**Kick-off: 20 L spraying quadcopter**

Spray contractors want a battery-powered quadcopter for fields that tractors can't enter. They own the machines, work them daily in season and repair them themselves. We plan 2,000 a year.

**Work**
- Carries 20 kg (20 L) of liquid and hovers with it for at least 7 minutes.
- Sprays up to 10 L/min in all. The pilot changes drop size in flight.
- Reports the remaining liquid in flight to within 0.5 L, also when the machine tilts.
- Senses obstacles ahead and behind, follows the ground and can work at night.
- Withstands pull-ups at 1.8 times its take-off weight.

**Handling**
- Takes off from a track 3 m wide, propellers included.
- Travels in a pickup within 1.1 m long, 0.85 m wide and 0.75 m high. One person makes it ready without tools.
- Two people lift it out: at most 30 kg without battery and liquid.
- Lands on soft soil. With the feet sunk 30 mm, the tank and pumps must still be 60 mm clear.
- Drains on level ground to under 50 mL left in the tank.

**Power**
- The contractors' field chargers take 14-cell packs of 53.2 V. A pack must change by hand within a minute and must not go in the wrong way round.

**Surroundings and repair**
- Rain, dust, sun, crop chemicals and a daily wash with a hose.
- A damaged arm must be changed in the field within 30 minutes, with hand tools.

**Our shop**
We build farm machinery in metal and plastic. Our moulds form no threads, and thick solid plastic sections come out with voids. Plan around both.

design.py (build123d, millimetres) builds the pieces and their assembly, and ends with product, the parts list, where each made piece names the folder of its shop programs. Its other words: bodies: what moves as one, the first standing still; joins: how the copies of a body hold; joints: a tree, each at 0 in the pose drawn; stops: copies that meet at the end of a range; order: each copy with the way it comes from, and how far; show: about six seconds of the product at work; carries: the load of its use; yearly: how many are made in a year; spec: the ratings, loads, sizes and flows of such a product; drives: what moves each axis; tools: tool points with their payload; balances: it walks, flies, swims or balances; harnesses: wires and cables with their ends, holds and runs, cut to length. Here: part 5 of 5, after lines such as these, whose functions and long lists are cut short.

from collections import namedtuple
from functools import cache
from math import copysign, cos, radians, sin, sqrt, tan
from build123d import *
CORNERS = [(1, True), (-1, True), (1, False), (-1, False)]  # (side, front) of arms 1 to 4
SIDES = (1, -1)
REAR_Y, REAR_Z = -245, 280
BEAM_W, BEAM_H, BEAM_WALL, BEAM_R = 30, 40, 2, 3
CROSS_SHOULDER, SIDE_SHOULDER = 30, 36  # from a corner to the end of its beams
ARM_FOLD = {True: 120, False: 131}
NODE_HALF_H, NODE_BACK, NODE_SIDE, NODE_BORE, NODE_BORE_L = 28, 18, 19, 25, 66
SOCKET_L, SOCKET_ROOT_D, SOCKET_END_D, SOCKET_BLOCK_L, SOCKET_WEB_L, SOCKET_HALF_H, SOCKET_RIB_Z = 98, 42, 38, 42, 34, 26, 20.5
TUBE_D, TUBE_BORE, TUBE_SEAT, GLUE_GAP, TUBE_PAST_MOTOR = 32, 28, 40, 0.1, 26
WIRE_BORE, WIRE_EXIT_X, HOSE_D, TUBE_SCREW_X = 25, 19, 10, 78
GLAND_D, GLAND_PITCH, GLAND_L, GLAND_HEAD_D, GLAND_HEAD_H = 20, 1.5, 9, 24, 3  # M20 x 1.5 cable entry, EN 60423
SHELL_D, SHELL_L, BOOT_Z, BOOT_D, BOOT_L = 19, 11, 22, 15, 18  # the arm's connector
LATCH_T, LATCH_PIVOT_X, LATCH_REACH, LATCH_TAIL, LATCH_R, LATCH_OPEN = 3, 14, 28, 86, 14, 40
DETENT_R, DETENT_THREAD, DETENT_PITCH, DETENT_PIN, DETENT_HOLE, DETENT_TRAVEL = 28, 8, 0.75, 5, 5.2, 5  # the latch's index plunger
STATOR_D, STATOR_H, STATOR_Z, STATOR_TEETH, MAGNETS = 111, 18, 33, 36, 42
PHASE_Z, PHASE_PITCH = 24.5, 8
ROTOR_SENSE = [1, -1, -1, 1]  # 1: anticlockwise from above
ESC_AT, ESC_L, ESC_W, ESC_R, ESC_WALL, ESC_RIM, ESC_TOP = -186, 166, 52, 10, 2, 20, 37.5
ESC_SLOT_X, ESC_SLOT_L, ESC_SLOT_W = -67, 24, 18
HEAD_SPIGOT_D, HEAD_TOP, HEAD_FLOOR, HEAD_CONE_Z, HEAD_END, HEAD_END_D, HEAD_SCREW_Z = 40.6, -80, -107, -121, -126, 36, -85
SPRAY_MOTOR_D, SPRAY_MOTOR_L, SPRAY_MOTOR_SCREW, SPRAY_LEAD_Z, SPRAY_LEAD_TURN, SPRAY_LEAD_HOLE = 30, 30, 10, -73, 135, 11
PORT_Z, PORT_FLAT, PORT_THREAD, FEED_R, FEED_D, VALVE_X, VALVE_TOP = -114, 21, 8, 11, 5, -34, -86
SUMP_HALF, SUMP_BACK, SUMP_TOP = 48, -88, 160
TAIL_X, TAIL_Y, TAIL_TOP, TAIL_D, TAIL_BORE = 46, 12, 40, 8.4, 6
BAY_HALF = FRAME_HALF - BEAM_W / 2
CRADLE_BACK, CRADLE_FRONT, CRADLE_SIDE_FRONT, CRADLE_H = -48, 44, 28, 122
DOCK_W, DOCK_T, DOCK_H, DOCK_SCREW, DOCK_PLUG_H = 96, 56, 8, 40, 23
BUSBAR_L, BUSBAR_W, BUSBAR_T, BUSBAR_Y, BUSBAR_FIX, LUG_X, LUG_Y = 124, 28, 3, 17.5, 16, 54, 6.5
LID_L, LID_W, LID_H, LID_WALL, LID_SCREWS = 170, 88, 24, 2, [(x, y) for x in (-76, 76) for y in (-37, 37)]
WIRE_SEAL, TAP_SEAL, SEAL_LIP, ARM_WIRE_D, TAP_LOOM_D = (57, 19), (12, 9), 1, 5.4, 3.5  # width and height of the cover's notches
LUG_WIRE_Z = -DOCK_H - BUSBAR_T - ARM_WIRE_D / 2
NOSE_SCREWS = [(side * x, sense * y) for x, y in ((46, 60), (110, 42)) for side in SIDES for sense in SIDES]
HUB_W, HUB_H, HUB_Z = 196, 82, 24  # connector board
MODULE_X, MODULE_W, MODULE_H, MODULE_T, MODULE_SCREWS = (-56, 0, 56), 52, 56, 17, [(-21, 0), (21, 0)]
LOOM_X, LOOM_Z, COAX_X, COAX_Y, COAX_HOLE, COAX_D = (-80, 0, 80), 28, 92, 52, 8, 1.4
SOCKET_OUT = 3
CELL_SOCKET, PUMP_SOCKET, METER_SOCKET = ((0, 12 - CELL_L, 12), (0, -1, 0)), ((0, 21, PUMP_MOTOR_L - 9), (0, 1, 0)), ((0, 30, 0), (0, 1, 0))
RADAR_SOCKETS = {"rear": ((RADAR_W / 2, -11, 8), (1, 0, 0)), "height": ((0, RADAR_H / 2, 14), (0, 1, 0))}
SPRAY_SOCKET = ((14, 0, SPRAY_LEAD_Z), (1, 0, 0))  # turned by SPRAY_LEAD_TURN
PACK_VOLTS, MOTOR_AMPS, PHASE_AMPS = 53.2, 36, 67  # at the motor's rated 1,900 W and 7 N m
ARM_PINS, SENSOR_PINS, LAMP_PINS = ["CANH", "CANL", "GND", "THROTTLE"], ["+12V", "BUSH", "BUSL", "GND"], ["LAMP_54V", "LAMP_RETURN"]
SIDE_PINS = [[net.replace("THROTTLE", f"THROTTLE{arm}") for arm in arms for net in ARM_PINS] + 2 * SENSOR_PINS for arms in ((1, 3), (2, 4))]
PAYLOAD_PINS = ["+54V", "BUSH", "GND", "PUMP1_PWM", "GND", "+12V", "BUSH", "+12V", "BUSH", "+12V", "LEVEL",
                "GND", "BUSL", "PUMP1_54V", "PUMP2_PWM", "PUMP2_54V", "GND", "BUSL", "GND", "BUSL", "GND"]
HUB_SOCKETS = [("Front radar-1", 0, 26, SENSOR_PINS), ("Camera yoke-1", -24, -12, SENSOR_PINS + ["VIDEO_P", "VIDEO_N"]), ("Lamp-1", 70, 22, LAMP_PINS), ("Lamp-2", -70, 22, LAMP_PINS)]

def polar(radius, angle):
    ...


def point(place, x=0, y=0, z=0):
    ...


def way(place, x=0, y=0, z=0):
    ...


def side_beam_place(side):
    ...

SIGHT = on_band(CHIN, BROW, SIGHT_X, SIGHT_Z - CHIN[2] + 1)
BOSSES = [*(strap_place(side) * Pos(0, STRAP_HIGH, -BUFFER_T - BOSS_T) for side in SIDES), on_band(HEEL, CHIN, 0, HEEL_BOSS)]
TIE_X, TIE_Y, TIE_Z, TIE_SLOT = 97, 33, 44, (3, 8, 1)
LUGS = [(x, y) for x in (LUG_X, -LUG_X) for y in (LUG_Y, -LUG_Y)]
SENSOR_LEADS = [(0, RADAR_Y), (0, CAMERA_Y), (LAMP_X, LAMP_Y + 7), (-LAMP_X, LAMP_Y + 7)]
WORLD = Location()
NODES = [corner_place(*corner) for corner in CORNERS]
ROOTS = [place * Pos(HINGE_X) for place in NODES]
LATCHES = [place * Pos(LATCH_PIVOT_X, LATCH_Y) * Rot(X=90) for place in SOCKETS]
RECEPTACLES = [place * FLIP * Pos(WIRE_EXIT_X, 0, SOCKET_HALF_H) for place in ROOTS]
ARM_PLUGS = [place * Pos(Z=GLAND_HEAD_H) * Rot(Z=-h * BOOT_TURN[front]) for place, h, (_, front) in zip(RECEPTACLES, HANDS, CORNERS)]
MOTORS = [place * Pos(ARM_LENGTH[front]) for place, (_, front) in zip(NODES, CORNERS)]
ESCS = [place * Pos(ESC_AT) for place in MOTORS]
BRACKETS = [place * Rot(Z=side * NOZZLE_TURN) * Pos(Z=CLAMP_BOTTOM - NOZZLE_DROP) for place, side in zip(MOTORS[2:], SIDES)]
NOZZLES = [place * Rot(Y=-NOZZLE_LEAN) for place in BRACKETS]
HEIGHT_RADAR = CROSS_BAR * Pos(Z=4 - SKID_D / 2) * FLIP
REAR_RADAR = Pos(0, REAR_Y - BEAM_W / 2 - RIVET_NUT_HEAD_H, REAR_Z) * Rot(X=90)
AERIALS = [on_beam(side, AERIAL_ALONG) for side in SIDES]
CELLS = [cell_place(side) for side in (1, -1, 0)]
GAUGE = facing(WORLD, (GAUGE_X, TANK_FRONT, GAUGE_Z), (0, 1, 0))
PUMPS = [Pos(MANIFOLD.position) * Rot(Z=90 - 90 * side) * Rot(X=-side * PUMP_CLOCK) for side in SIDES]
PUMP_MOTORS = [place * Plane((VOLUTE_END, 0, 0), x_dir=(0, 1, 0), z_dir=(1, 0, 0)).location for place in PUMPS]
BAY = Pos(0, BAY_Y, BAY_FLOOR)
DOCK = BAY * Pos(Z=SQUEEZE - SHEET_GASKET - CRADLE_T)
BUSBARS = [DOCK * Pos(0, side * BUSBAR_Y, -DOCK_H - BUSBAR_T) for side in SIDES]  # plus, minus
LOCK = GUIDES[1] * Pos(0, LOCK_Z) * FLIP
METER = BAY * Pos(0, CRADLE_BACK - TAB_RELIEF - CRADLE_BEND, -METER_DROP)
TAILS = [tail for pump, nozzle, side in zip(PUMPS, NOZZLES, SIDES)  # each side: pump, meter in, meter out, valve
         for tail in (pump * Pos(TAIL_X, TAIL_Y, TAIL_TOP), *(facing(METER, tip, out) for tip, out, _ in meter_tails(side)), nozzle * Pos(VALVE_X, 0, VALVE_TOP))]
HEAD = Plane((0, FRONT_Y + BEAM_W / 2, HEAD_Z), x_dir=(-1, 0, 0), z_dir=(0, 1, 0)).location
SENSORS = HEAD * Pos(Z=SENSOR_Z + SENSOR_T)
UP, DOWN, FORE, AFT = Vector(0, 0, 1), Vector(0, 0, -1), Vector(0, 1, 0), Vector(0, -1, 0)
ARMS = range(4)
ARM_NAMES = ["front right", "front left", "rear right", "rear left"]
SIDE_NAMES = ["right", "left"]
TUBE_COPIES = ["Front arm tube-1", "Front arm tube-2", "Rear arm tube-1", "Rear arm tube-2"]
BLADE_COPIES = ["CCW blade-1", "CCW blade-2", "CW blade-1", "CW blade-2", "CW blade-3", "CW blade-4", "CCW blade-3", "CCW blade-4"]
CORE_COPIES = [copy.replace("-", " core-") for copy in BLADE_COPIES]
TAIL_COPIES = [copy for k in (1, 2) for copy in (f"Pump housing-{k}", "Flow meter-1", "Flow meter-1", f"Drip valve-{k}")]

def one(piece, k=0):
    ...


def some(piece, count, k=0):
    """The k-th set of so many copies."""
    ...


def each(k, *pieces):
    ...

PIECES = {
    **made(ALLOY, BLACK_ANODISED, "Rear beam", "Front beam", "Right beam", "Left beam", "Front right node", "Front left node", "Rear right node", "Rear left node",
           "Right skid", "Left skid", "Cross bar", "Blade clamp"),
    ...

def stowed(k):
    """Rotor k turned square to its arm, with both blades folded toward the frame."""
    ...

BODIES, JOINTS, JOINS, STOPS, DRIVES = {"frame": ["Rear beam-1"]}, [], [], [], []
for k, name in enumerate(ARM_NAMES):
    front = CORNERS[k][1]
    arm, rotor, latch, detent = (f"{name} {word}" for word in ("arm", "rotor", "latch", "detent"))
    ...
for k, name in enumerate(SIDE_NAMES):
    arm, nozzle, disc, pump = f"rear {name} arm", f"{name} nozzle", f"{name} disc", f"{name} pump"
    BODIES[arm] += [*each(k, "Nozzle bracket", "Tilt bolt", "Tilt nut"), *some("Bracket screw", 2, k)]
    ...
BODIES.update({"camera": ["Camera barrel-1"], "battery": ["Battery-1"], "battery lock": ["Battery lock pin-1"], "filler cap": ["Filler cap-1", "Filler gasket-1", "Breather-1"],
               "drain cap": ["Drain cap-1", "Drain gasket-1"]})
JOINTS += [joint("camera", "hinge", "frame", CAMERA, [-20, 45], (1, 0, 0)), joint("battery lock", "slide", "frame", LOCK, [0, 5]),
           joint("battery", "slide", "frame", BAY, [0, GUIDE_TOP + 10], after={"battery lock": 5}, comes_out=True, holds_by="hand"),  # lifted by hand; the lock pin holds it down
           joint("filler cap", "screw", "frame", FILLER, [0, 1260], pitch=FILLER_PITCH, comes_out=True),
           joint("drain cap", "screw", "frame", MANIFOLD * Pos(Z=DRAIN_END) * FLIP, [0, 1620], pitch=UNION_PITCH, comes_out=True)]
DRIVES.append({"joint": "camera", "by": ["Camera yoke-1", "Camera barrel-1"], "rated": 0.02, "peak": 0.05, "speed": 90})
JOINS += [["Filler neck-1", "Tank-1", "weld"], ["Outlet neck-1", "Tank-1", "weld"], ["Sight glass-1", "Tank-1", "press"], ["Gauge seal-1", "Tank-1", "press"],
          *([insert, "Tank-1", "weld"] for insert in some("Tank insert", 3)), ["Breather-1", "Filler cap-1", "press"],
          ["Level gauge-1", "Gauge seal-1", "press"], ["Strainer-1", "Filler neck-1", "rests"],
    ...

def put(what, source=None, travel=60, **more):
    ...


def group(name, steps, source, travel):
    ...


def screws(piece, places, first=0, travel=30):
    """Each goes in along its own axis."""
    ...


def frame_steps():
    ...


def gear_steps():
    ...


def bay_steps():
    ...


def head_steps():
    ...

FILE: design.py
def arm_steps(k):
    out, up, side = way(NODES[k], 1), way(NODES[k], z=1), way(LATCHES[k], z=1)
    bearings = [each(2 * k + i, "Bearing outer ring", "Bearing inner ring") for i in (0, 1)]
    motor = [put(one("Motor base", k)), put(one("Wave washer", k), up), put(bearings[0], up), put(one("Bearing spacer", k), up), put(bearings[1], up), put(one("Bore circlip", k), up),
             put(each(k, "Stator core", "Stator winding"), up), put(one("Motor shaft", k), up), put(one("Shaft circlip", k), -up)]  # pressed in against an anvil under the lower inner ring
    arm = [put(one("Root socket", k)), put([one("Hinge bush", 2 * k)], up), put(one("Hinge bush", 2 * k + 1), -up), put(one("Latch stop", k), side),
           put(one("Arm receptacle", k), -up), put(TUBE_COPIES[k], out, 70), put(one("Tube screw", 2 * k), up), put(one("Tube screw", 2 * k + 1), -up),
           *group(f"motor {k + 1}", motor, up, 60), put(one("Motor clamp", k), -up), put(some("Clamp screw", 4, k), -up),
           put(one("Controller tray", k), up), put(one("Controller board", k), up), put(some("Controller board screw", 4, k), up)]
    return [*group(f"arm {k + 1}", arm, out, 60), put(one("Hinge pin", k), up, 80), put(one("Hinge washer", k), -up, 20), put(one("Hinge nut", k), -up, 20),
            put(one("Latch lever", k), side, 20), put(one("Latch stud", k), side, 20), put(one("Latch eccentric", k), side, 20), put(one("Eccentric screw", k), side, 20),
            put(each(k, "Latch lock body", "Latch lock pin"), side, 20), put(one("Arm plug", k), -up, 20)]


def closing_steps(k):  # the controller's rim and lead notch are sealed with silicone as it shuts
    up = way(NODES[k], z=1)
    return [put(one("Socket plug", k), up), *group(f"controller lid {k + 1}", [put(one("Controller case", k)), put(one("Thermal pad", k), -up)], up, 40),
            put(one("Controller strap", k), -up), put(some("Controller screw", 4, k), -up)]


def nozzle_steps(k):
    down, side, under = way(NOZZLES[k], z=-1), way(NOZZLES[k], y=1), way(BRACKETS[k], z=-1)
    nozzle = [put(one("Nozzle head", k)), put(each(k, "Spray motor", "Spray rotor"), -down, 80), put(some("Spray motor screw", 2, k), down), put(one("Drip valve", k), way(NOZZLES[k], -1)),
              put(one("Spray disc", k), down), put(one("Disc nut", k), down), put(one("Nozzle stalk", k), -down), put(one("Stalk screw", 2 * k), side), put(one("Stalk screw", 2 * k + 1), -side)]
    return [put(one("Nozzle bracket", k), under), put(some("Bracket screw", 2, k), under), *group(f"nozzle {k + 1}", nozzle, down, 40), put(one("Tilt bolt", k), side), put(one("Tilt nut", k), -side)]


def tank_steps():
    union = lambda k, tip: [put(one(piece, k), tip, 30) for piece in ("Ring nut", "Snap ring", "Union O-ring")]
    cap = lambda name, out, *more: group(f"{name.lower()} cap", [put(f"{name} cap-1"), put(f"{name} gasket-1", -out), *more], out, 60)
    pumps = [put("Manifold-1"), *union(2, AFT), *cap("Drain", FORE)]
    tank = [put("Tank-1"), put("Filler neck-1", UP), put("Outlet neck-1", FORE), put("Sight glass-1", way(SIGHT, z=1)), put("Gauge seal-1", FORE), *screws("Tank insert", BOSSES)]
    straps = [*screws("Tank buffer", BOSSES), put(some("Heel spacer", 2), AFT), put("Heel strap-1", AFT), put(some("Heel screw", 2), AFT)]
    for k, side in enumerate(SIDES):
        out = Vector(side, 0, 0)
        pump = [put(each(k, "Pump motor", "Pump rotor")), put(one("Pump O-ring", k), -out), put(one("Impeller", k), -out), put(one("Impeller circlip", k), -out),
                put(one("Pump housing", k), -out), put(some("Pump screw", 2, k), out), *union(k, -out)]
        pumps += group(f"pump {k + 1}", pump, out, 30)
        straps += [put(one("Tank strap", k), out), put(some("Strap screw", 2, k), out)]
    return [*group("tank", tank, UP, 520), *straps, *screws("Tank screw", BOSSES), put("Level gauge-1", FORE), put("Outlet filter-1", FORE, 80), *group("pump set", pumps, FORE, 40),
            put("Strainer-1", UP, 80), *cap("Filler", UP, put("Breather-1", UP))]


def nose_steps():
    sensors = [put("Sensor plate-1"), put(["Front radar-1", *some("Lamp", 2)], FORE), put(["Camera yoke-1", "Camera barrel-1"], FORE), put(some("Sensor screw", 6), AFT)]
    cover = [put("Nose cover-1"), put(["Camera pane-1", *some("Lamp pane", 2)], FORE)]
    return [put([*some("Loom grommet", 2), "Payload grommet-1"], DOWN, 20), put(some("Coax grommet", 2), AFT, 20), *group("sensors", sensors, FORE, 40), put(some("Sensor plate screw", 4), FORE),
            *group("nose", cover, FORE, 70), put(some("Nose screw", len(NOSE_SCREWS)), FORE)]


def propeller_steps(k):
    """The blade bolts line the clamps up; the hub screws then pass through both, their spacer and the bell into the shaft's flange."""
    up, washers = way(NODES[k], z=1), some("Blade washer", 4, k)
    blades = [step for i in (2 * k, 2 * k + 1) for step in group(f"blade {i + 1}", [put(CORE_COPIES[i]), put(BLADE_COPIES[i], up), put(one("Blade bush", i), up)], up, 60)]
    propeller = [put(one("Blade clamp", 2 * k)), put(one("Hub spacer", k), up), put(washers[::2], up), *blades, put(washers[1::2], up),
                 put(one("Blade clamp", 2 * k + 1), up), put(some("Blade bolt washer", 2, k), up), put(some("Blade bolt", 2, k), up),
                 put(some("Hub washer", 4, k), up), put(some("Hub screw", 4, k), up), put(some("Blade nut washer", 2, k), -up), put(some("Blade nut", 2, k), -up)]
    return [*group(f"bell {k + 1}", [put(one("Motor bell", k)), put(one("Magnet ring", k), -up)], up, 60), *group(f"propeller {k + 1}", propeller, up, 40)]


ORDER = [*frame_steps(), *head_steps(), *bay_steps(), *gear_steps(), *(step for k in ARMS for step in arm_steps(k)), *nozzle_steps(0), *nozzle_steps(1),
         *(step for k in ARMS for step in closing_steps(k)), put("Busbar cover-1", DOWN), put(some("Busbar cover screw", 4), DOWN), put("Flow meter-1", FORE, 40), put(some("Meter screw", 2), AFT),
         *tank_steps(), *screws("Hose clip", TAILS, travel=15), *nose_steps(), *(step for k in ARMS for step in propeller_steps(k)),
         put("Battery-1", UP, 320, aside={"Battery lock pin-1": way(LOCK, z=1) * 5})]


# ---- Wiring
# 53.2 V, 200 A: battery (its button, soft start and protection are the main switch and cut all drives) > socket > busbars > AWG10 pairs of 200 C silicone wire (51 A) > a sealed plug
#   at each arm's root > four controller boards, 36 A each at rated power and 29 A in loaded hover. Each board: three AWG8 phases to its motor, 67 A; on the rear arms a 3 A fuse and
#   a speed signal for the atomiser. Commands and speeds go over CAN at 500 kbit/s, ended at the star's middle, and a throttle pulse to each arm backs it up; the motors need no encoder.
# 53.2 V, 7.5 A: the socket's fused tap > payload loom > connector board > 3 A fuse and speed signal for each pump, 1 A fuse and switch for the lamps.
# 12 V, 1 A: radio, flight controller and RTK receiver, with coax to two aerials and two masts. The remote's stop command comes through the radio.
# 12 V, 1 A: three radars, camera, three load cells and flow meter, all on the sensors' CAN bus, and the level gauge with a signal wire of its own.
# Each CAN and video pair is twisted before it goes into its loom, but listed as single wires; glue-lined shrink tube blocks the looms in their grommets

FREE = {"hub": 15, "right radio": 47, "left radio": 162, "head": 130, "cradle": 55, "trunk": 118, "front beam": 105, "beam": 87, "aerial": 77, "right cell": 130, "left cell": 135,
        "right tail": 55, "left tail": 125, "right corner": 145, "left corner": 55, "outer lug": 70, "inner lug": 63, "riser": 88, "front fold": 140, "rear fold": 205,
        "front arm supply": 390, "rear arm supply": 350, "front arm signals": 403, "rear arm signals": 362, "payload head": 120, "tap": 40, "payload": 120, "height radar": 125, "meter": 75, "gauge": 75, "pump": 145, "phases": 79,
        "nozzle tie": 80, "nozzle": 152, "right pump hose": 150, "left pump hose": 127, "frame hose": 265, "fold hose": 460, "arm hose": 51, "controller hose": 215, "nozzle hose": 170,
        "right mast": 215, "left mast": 105, "nose": 85}
COLOURS = {"GND": "black", "CANH": "white", "CANL": "blue", "BUSH": "yellow", "BUSL": "green", "VIDEO_P": "orange", "VIDEO_N": "brown", "LEVEL": "grey", "LAMP_RETURN": "black",
           "PUMP1_PWM": "violet", "PUMP2_PWM": "violet", "NOZZLE_PWM": "violet", "THROTTLE": "orange"}


def run(name, start, *rest, cover=""):
    """From an end or hold, by way of points, to the next; FREE has its length."""
    return {"via": [start, FREE.get(name, 0), *rest], **({"cover": cover} if cover else {})}


def lead(net, start, end, gauge=26, amps=0.2):
    return [net, start, end, f"AWG{gauge} {'silicone' if gauge <= 10 else 'PTFE'} {COLOURS.get(net.split('>')[0].rstrip('1234'), 'red')}", amps]


def end_on(copy, kind, place, at, along, proud=0, **more):
    return {"on": copy, "by": kind, "at": point(place, *(Vector(at) + Vector(along) * proud)), "out": way(place, *along), **more}


def spot(place, at, along, **more):
    return {"at": point(place, *at), "along": way(place, *along), **more}


def under_beam(side, along, out=0, drop=7):
    """A point under a side beam, so far from the rear corner."""
    return point(side_beam_place(side), side * out, along - SIDE_SHOULDER, -BEAM_H / 2 - drop)


def beam_tie(side, *where):
    return {"tie": "Right beam-1" if side > 0 else "Left beam-1", "at": under_beam(side, *where), "along": way(side_beam_place(side), y=1)}


def arm_leads(k):
    """From an arm's receptacle through its tube to the controller: the supply pair, and beside it the twisted signal wires."""
    name, arm, board = ARM_NAMES[k].capitalize(), "front" if CORNERS[k][1] else "rear", one("Controller board", k)
    root = lambda x, pitch: end_on(one("Arm receptacle", k), "lead", RECEPTACLES[k], (x, 0, -GLAND_L), (0, 0, -1), row=way(ROOTS[k], y=-1), pitch=pitch)
    bend = lambda x, r: [point(ROOTS[k], WIRE_EXIT_X + x + r + dx, 0, GLAND_L - SOCKET_HALF_H + dz) for dx, dz in (polar(r, 135), (0, r), (SOCKET_L, r))]
    slot = lambda x, y, z: point(ESCS[k], ESC_SLOT_X + x, y, z)
    return [{"name": f"{name} arm supply", "after": one("Controller tray", k), "ends": {"root": root(2, ARM_WIRE_D), "board": {"board": board, "ref": "J1", "out": way(ESCS[k], z=-1)}},
             "runs": [run(f"{arm} arm supply", "root", *bend(2, 17), slot(-50, 0, -2), "board", cover="bonded")],
             "wires": [lead(net, f"root.{i + 1}", f"board.{i + 1}", 10, MOTOR_AMPS) for i, net in enumerate(("+54V", "GND>RETURN"))]},
            {"name": f"{name} arm signals", "after": "Tilt nut-2", "ends": {"root": root(-4, 1.2), "board": {"board": board, "ref": "J2"}},
             "runs": [run(f"{arm} arm signals", "root", *bend(-4, 26), slot(-40, 0, 9), slot(-9, 5, 17), "board", cover="twisted")],
             "wires": [lead(net.replace("GND", "GND>SIGNAL_GND"), f"root.{i + 1}", f"board.{i + 1}") for i, net in enumerate(ARM_PINS)]}]


def side_loom(s):
    """Power and CAN of one side's two arms, with that side's sensors and aerial."""
    side, name = SIDES[s], SIDE_NAMES[s]
    at = lambda x, y, z: Vector(side * x, y, z)
    head = lambda x, y, z: point(HEAD, -side * x, y, z)
    ends = {"hub": {"board": "Connector board-1", "ref": f"J{s + 1}", "keyed": "each loom reaches only its own side"},
            "radio": end_on("Radio module-1", "U.FL", HEAD, (MODULE_X[0] - side * 12, -MODULE_H / 2, 14), (0, -1, 0), exit=(side, 0, 0), after="Module screw-1"),
            "aerial": end_on(one("Radio aerial", s), "lead", AERIALS[s], (1.5, 0, -9), (0, 0, -1)),
            "cell": end_on(one("Load cell", s), "M5 4", CELLS[s], *CELL_SOCKET, SOCKET_OUT),
            "tail": end_on("Load cell-3", "M5 4", CELLS[2], *CELL_SOCKET, SOCKET_OUT) if s else end_on("Rear radar-1", "M5 4", REAR_RADAR, *RADAR_SOCKETS["rear"], SOCKET_OUT)}
    holds = {"head": spot(HEAD, (-side * LOOM_X[2], -64, LOOM_Z), (0, 1, 0)),
             "cradle": spot(DOCK, (side * TIE_X, TIE_Y, -2), (0, 1, 0), tie="Battery cradle-1"), "bay": spot(DOCK, (side * 124, 0, -7.5), (1, 0, 0), tie="Battery cradle-1"),
             "riser": spot(BAY, (side * (BAY_HALF + 6), CRADLE_FRONT - 6, TIE_Z), (0, 0, 1), tie="Battery cradle-1"),
             "front": beam_tie(side, 290, -7), "middle": beam_tie(side, 192, -7), "rear": beam_tie(side, 106, -7),
             "corner": spot(WORLD, (side * 100, REAR_Y, REAR_Z - BEAM_H / 2 - 2.5), (1, 0, 0), tie="Rear beam-1") if side > 0 else beam_tie(side, 66, -17.2, -6)}
    cell_way = [(322, 12, -50), (326, 24, -28), (322, 18, 3)] if s else [(106, 10, -50), (96, 20, -28), (84, 17, 2)]
    runs = [run("hub", "hub", "head"),
            run(f"{name} radio", "radio", *[head(-28, -30, 14), head(28, -30, 14)] * s, head(76, -36, 14), head(80, -52, 21), "head"),
            run("head", "head", at(80, 202, 335), at(88, 178, 296), "cradle", cover="sleeve"), run("cradle", "cradle", at(101, 97, 286), "bay", cover="sleeve"),
            run("trunk", "bay", at(147, 82, 298), at(146, 70, 340), "front", cover="braid"), run("riser", "bay", at(145, 98, 293), at(143, 119, 316), "riser", cover="braid"),
            run("front beam", "front", "middle", cover="braid"), run("beam", "middle", "rear", cover="braid"),
            run("aerial", "aerial", under_beam(side, 198, 18, 2), under_beam(side, 216, 4, 10), "middle"),
            run(f"{name} cell", "cell", *(under_beam(side, *p) for p in cell_way), "front" if s else "rear", cover="sleeve"),
            run(f"{name} tail", "tail", *[at(110, -238, 310), at(116, -222, 285), at(128, -208, 279)] * s, "corner", cover="sleeve"),
            run(f"{name} corner", "corner", *[at(125, -225, 255), at(134, -180, 272)] * (1 - s), "rear", cover="sleeve")]
    wires = [lead(net, f"hub.{first + i}", f"{sensor}.{i + 1}") for sensor, first in (("cell", 9), ("tail", 13)) for i, net in enumerate(SENSOR_PINS)]
    for arm, k, lug_y, first in (("front", s, LUG_Y, 0), ("rear", s + 2, -LUG_Y, 4)):
        plus, minus, plug = (f"{arm} {word}" for word in ("plus", "minus", "plug"))
        for lug, bar in ((plus, 0), (minus, 1)):
            ends[lug] = end_on(one("Lug screw", 4 * bar + LUGS.index((side * LUG_X, lug_y))), "ring M5", BUSBARS[bar], (side * LUG_X, lug_y, 0), (side, 0, 0), row=DOWN)
            runs.append(run("outer lug" if (lug_y > 0) != bar else "inner lug", lug, point(DOCK, side * LID_L / 2, SIDES[bar] * BUSBAR_Y + lug_y, LUG_WIRE_Z), "bay"))
        ends[plug] = end_on(one("Arm receptacle", k), "M23 6", ARM_PLUGS[k], (BOOT_L, 0, BOOT_Z), (1, 0, 0), drawn=one("Arm plug", k), amps=50, mm2=6, keyed="by reach")
        loop = ["riser", at(160, 122, 370), at(198, 136, 376)] if arm == "front" else ["rear", at(162, -185, 260), at(215, -228, 234)]
        runs.append(run(f"{arm} fold", *loop, plug, cover="braid"))
        wires += [lead("+54V", f"{plus}.1", f"{plug}.1", 10, MOTOR_AMPS), lead("GND", f"{minus}.1", f"{plug}.2", 10, MOTOR_AMPS),
                  *(lead(net, f"hub.{first + i + 1}", f"{plug}.{i + 3}") for i, net in enumerate(SIDE_PINS[s][first:first + len(ARM_PINS)]))]
    return {"name": f"{name.capitalize()} loom", "after": "Tilt nut-2", "ends": ends, "holds": holds, "runs": runs, "wires": wires,
            "cables": [{"kind": "coax", "d": COAX_D, "from": "radio", "to": "aerial"}]}

def payload_loom():
    ends = {"hub": {"board": "Connector board-1", "ref": "J3"},
            "tap": end_on("Battery socket-1", "lead", DOCK, (0, DOCK_T / 2, -DOCK_H / 2), (0, 1, 0), row=(1, 0, 0), pitch=2.4, after="Tilt nut-2"),
            "meter": end_on("Flow meter-1", "M5 4", METER, *METER_SOCKET, SOCKET_OUT, keyed="by reach"),
            "radar": end_on("Height radar-1", "M5 4", HEIGHT_RADAR, *RADAR_SOCKETS["height"], SOCKET_OUT, keyed="by reach"),
            "gauge": end_on("Level gauge-1", "M5 3", GAUGE, (0, 0, 14), (0, 0, 1)),
            **{f"{name} pump": end_on(one("Pump motor", k), "M8 3", PUMP_MOTORS[k], *PUMP_SOCKET, SOCKET_OUT, keyed="by reach") for k, name in enumerate(SIDE_NAMES)}}
    for end in ("meter", "gauge", "right pump", "left pump"):
        ends[end]["after"] = "Strainer-1"
    holds = {"bay": spot(DOCK, (0, CRADLE_FRONT + 22, -6), (0, 1, 0)), "sump": spot(WORLD, (0, 110, 185), (0, 0, 1))}
    runs = [run("payload head", "hub", point(HEAD, 0, -85, LOOM_Z), (0, 185, 295), "bay", cover="braid"), run("tap", "tap", "bay"),
            run("payload", "bay", (0, 134, 265), (0, 116, 225), "sump", cover="braid"),
            run("height radar", "radar", (0, 180, 225), (0, 172, 272), "bay", cover="sleeve"), run("meter", "meter", "sump", cover="sleeve"), run("gauge", "gauge", "sump", cover="sleeve"),
            *(run("pump", f"{name} pump", (side * 50, 140, 155), "sump", cover="sleeve") for side, name in zip(SIDES, SIDE_NAMES))]
    pins = {"tap": (1, 12, 2, 13), "right pump": (14, 4, 3), "left pump": (16, 15, 5), "meter": (6, 7, 18, 17), "radar": (8, 9, 20, 19), "gauge": (10, 11, 21)}
    size = lambda end, pin: (18, 4.5) if pin in (1, 12) else (22, 1.4) if "pump" in end else (26, 0.2)
    wires = [lead(PAYLOAD_PINS[pin - 1], f"hub.{pin}", f"{end}.{i + 1}", *size(end, pin)) for end, row in pins.items() for i, pin in enumerate(row)]
    return {"name": "Payload loom", "after": "Tilt nut-2", "ends": ends, "holds": holds, "runs": runs, "wires": wires}


def phase_leads(k):
    return {"name": f"{ARM_NAMES[k].capitalize()} phases", "after": "Tilt nut-2",
            "ends": {"board": {"board": one("Controller board", k), "ref": "J3", "out": way(ESCS[k], 1)},
                     "motor": end_on(one("Stator winding", k), "lead", MOTORS[k], (-46, 0, PHASE_Z), (-1, 0, 0), row=way(MOTORS[k], y=-1), pitch=PHASE_PITCH)},
            "runs": [run("phases", "board", "motor", cover="bonded")],
            "wires": [[phase, f"board.{i + 1}", f"motor.{i + 1}", "AWG8 silicone black", PHASE_AMPS] for i, phase in enumerate("UVW")]}


def nozzle_lead(s):
    k = s + 2
    return {"name": f"{SIDE_NAMES[s].capitalize()} nozzle lead", "after": "Tilt nut-2",
            "ends": {"board": {"board": one("Controller board", k), "ref": "J4", "out": way(ESCS[k], 1)},
                     "motor": end_on(one("Spray motor", s), "M8 3", NOZZLES[s] * Rot(Z=SPRAY_LEAD_TURN), *SPRAY_SOCKET, SOCKET_OUT, exit=way(NOZZLES[s], z=1))},
            "holds": {"tube": spot(MOTORS[k], (-52, *polar(18.2, 30)), (1, 0, 0), tie=TUBE_COPIES[k])},
            "runs": [run("nozzle tie", "board", point(MOTORS[k], -102, 13.3, 23), point(MOTORS[k], -84, 15, 18), "tube", cover="sleeve"),
                     run("nozzle", "tube", point(MOTORS[k], -37, 20, -4), point(MOTORS[k], -32, 20, -26), "motor", cover="sleeve")],
            "wires": [lead(net, f"board.{i + 1}", f"motor.{i + 1}", 24, 1.2) for i, net in enumerate(("NOZZLE_54V", "NOZZLE_PWM", "GND"))]}


def hoses(s):
    """Pump to flow meter, and from there under the rear arm to the nozzle."""
    k, side, name = s + 2, SIDES[s], SIDE_NAMES[s].capitalize()
    at = lambda x, y, z: Vector(side * x, y, z)
    hose = {"cables": [{"kind": "clear PU hose", "d": HOSE_D, "from": "in", "to": "out"}], "after": "Strainer-1"}
    pump, meter_in, meter_out, valve = (end_on(TAIL_COPIES[i], "fitting", TAILS[i], (0, 0, 0), (0, 0, 1)) for i in range(4 * s, 4 * s + 4))
    tube_tie = lambda place, x: spot(place, (x, 0, -(TUBE_D + HOSE_D) / 2 - 1), (1, 0, 0), tie=TUBE_COPIES[k])
    return [{"name": f"{name} pump hose", **hose, "runs": [run(f"{SIDE_NAMES[s]} pump hose", "in", "out")], "ends": {"in": pump, "out": meter_in}},
            {"name": f"{name} nozzle hose", **hose, "ends": {"in": meter_out, "out": valve},
             "holds": {"beam": beam_tie(side, 118, 10, 5.5), "root": tube_tie(ROOTS[k], 240), "middle": tube_tie(ESCS[k], -ESC_L / 2 - 30), "tip": tube_tie(ESCS[k], ESC_L / 2 + 18)},
             "runs": [run("frame hose", "in", at(128, 40, 256), at(156, 0, 296), at(160, -55, 311), "beam"),
                      run("fold hose", "beam", at(180, -200, 250), at(226, -285, 205), point(ROOTS[k], 110, 0, -70), point(ROOTS[k], 170, 0, -42), "root"), run("arm hose", "root", "middle"),
                      run("controller hose", "middle", point(ESCS[k], z=-25), "tip"), run("nozzle hose", "tip", point(MOTORS[k], -40, -side * 6, -52), "out")]}]


def mast_coax(s):
    side = SIDES[s]
    head = lambda x, y, z: point(HEAD, -side * x, y, z)
    return {"name": f"{SIDE_NAMES[s].capitalize()} mast coax", "after": "Tilt nut-2",
            "ends": {"mast": end_on(one("Antenna mast", s), "lead", Pos(NODES[s].position), (0, 0, NODE_HALF_H + 7), (-side, 0, 0), 10),
                     "receiver": end_on("Positioning module-1", "U.FL", HEAD, (MODULE_X[2] - side * 12, MODULE_H / 2, 14), (0, 1, 0), exit=(side, 0, 0), after="Module screw-1")},
            "runs": [run(f"{SIDE_NAMES[s]} mast", "mast", head(COAX_X + 6, COAX_Y, -13), head(COAX_X, COAX_Y, 2), head(COAX_X - 9, COAX_Y - 8, 14), *[head(28, 30, 14), head(-28, 30, 14)] * (1 - s), "receiver")],
            "cables": [{"kind": "coax", "d": COAX_D, "from": "mast", "to": "receiver"}]}


def nose_lead(k):
    (copy, _, _, nets), (name, *slack) = HUB_SOCKETS[k], [("Front radar", 30, 24), ("Camera", 8, 6), ("Left lamp", 38, 8), ("Right lamp", -38, 8)][k]
    plug = f"JST {'PH' if nets == LAMP_PINS else 'GH'} {len(nets)}"
    return {"name": f"{name} lead", "after": "Tilt nut-2",
            "ends": {"hub": {"board": "Connector board-1", "ref": f"J{k + 4}"}, "unit": end_on(copy, plug, SENSORS, (*SENSOR_LEADS[k], 0), (0, 0, -1), row=way(HEAD, 1))},
            "runs": [run("nose", "hub", point(HEAD, *slack, HUB_Z + 24), "unit")], "wires": [lead(net, f"hub.{i + 1}", f"unit.{i + 1}", 28) for i, net in enumerate(nets)]}


HARNESSES = [*map(side_loom, (0, 1)), payload_loom(), *(leads for k in ARMS for leads in arm_leads(k)), *map(phase_leads, ARMS), *map(nozzle_lead, (0, 1)), *map(mast_coax, (0, 1)),
             *map(nose_lead, range(4)), *hoses(0), *hoses(1)]


def spraying(turns):
    """All rotors, pumps and discs after so many turns of the propellers."""
    return {**{f"{name} rotor": 360 * turns * sense for name, sense in zip(ARM_NAMES, ROTOR_SENSE)}, **{f"{name} {part}": 720 * turns for name in SIDE_NAMES for part in ("disc", "pump")}}


STOWED = {name: angle + spraying(4).get(name, 0) for k in ARMS for name, angle in stowed(k).items()}

product = {
    "name": "Crop-spraying quadcopter",
    "yearly": 2000,
    "pieces": PIECES,
    "bodies": BODIES,
    "joins": JOINS,
    "joints": JOINTS,
    "stops": STOPS,
    "drives": DRIVES,
    "tools": [{"on": "Tank-1", "at": [0, -153, 375], "payload_kg": 20}],
    "balances": True,
    "harnesses": HARNESSES,
    "order": ORDER,
    "show": [{"move": {**spraying(4), "camera": 35}, "seconds": 3, "steady": True},
             {"move": {f"{name} detent": DETENT_TRAVEL for name in ARM_NAMES}, "seconds": 0.3},
             {"move": {**STOWED, **{f"{name} latch": LATCH_OPEN for name in ARM_NAMES}}, "seconds": 1.2},
             {"move": {f"{name} detent": 0 for name in ARM_NAMES}, "seconds": 0.3},
             {"move": {f"rear {name} arm": ARM_FOLD[False] for name in SIDE_NAMES}, "seconds": 1.2},
             {"move": {f"front {name} arm": ARM_FOLD[True] for name in SIDE_NAMES}, "seconds": 1.2}],
    "carries": [{"on": ["Tank-1"], "newtons": 200}],
    "spec": {"grams": 31500,
             "volts": PACK_VOLTS,
             "loads": [{"on": one("Motor base", k), "newtons": 230, "way": way(MOTORS[k], z=1), "at": point(MOTORS[k], z=STATOR_Z)} for k in ARMS],  # 1.8 times the take-off weight
             "flows": [*({"of": "water", "bar": 0.05, "in": (0, -30, SUMP_TOP), "out": point(place, TAIL_X, TAIL_Y, TAIL_TOP - 2), "bore": 5} for place in PUMPS),
                       *({"of": "water", "bar": 1, "in": point(place, VALVE_X, 0, VALVE_TOP - 2), "out": point(place, -FEED_R, 0, HEAD_END + 1), "bore": 4} for place in NOZZLES)]},
}
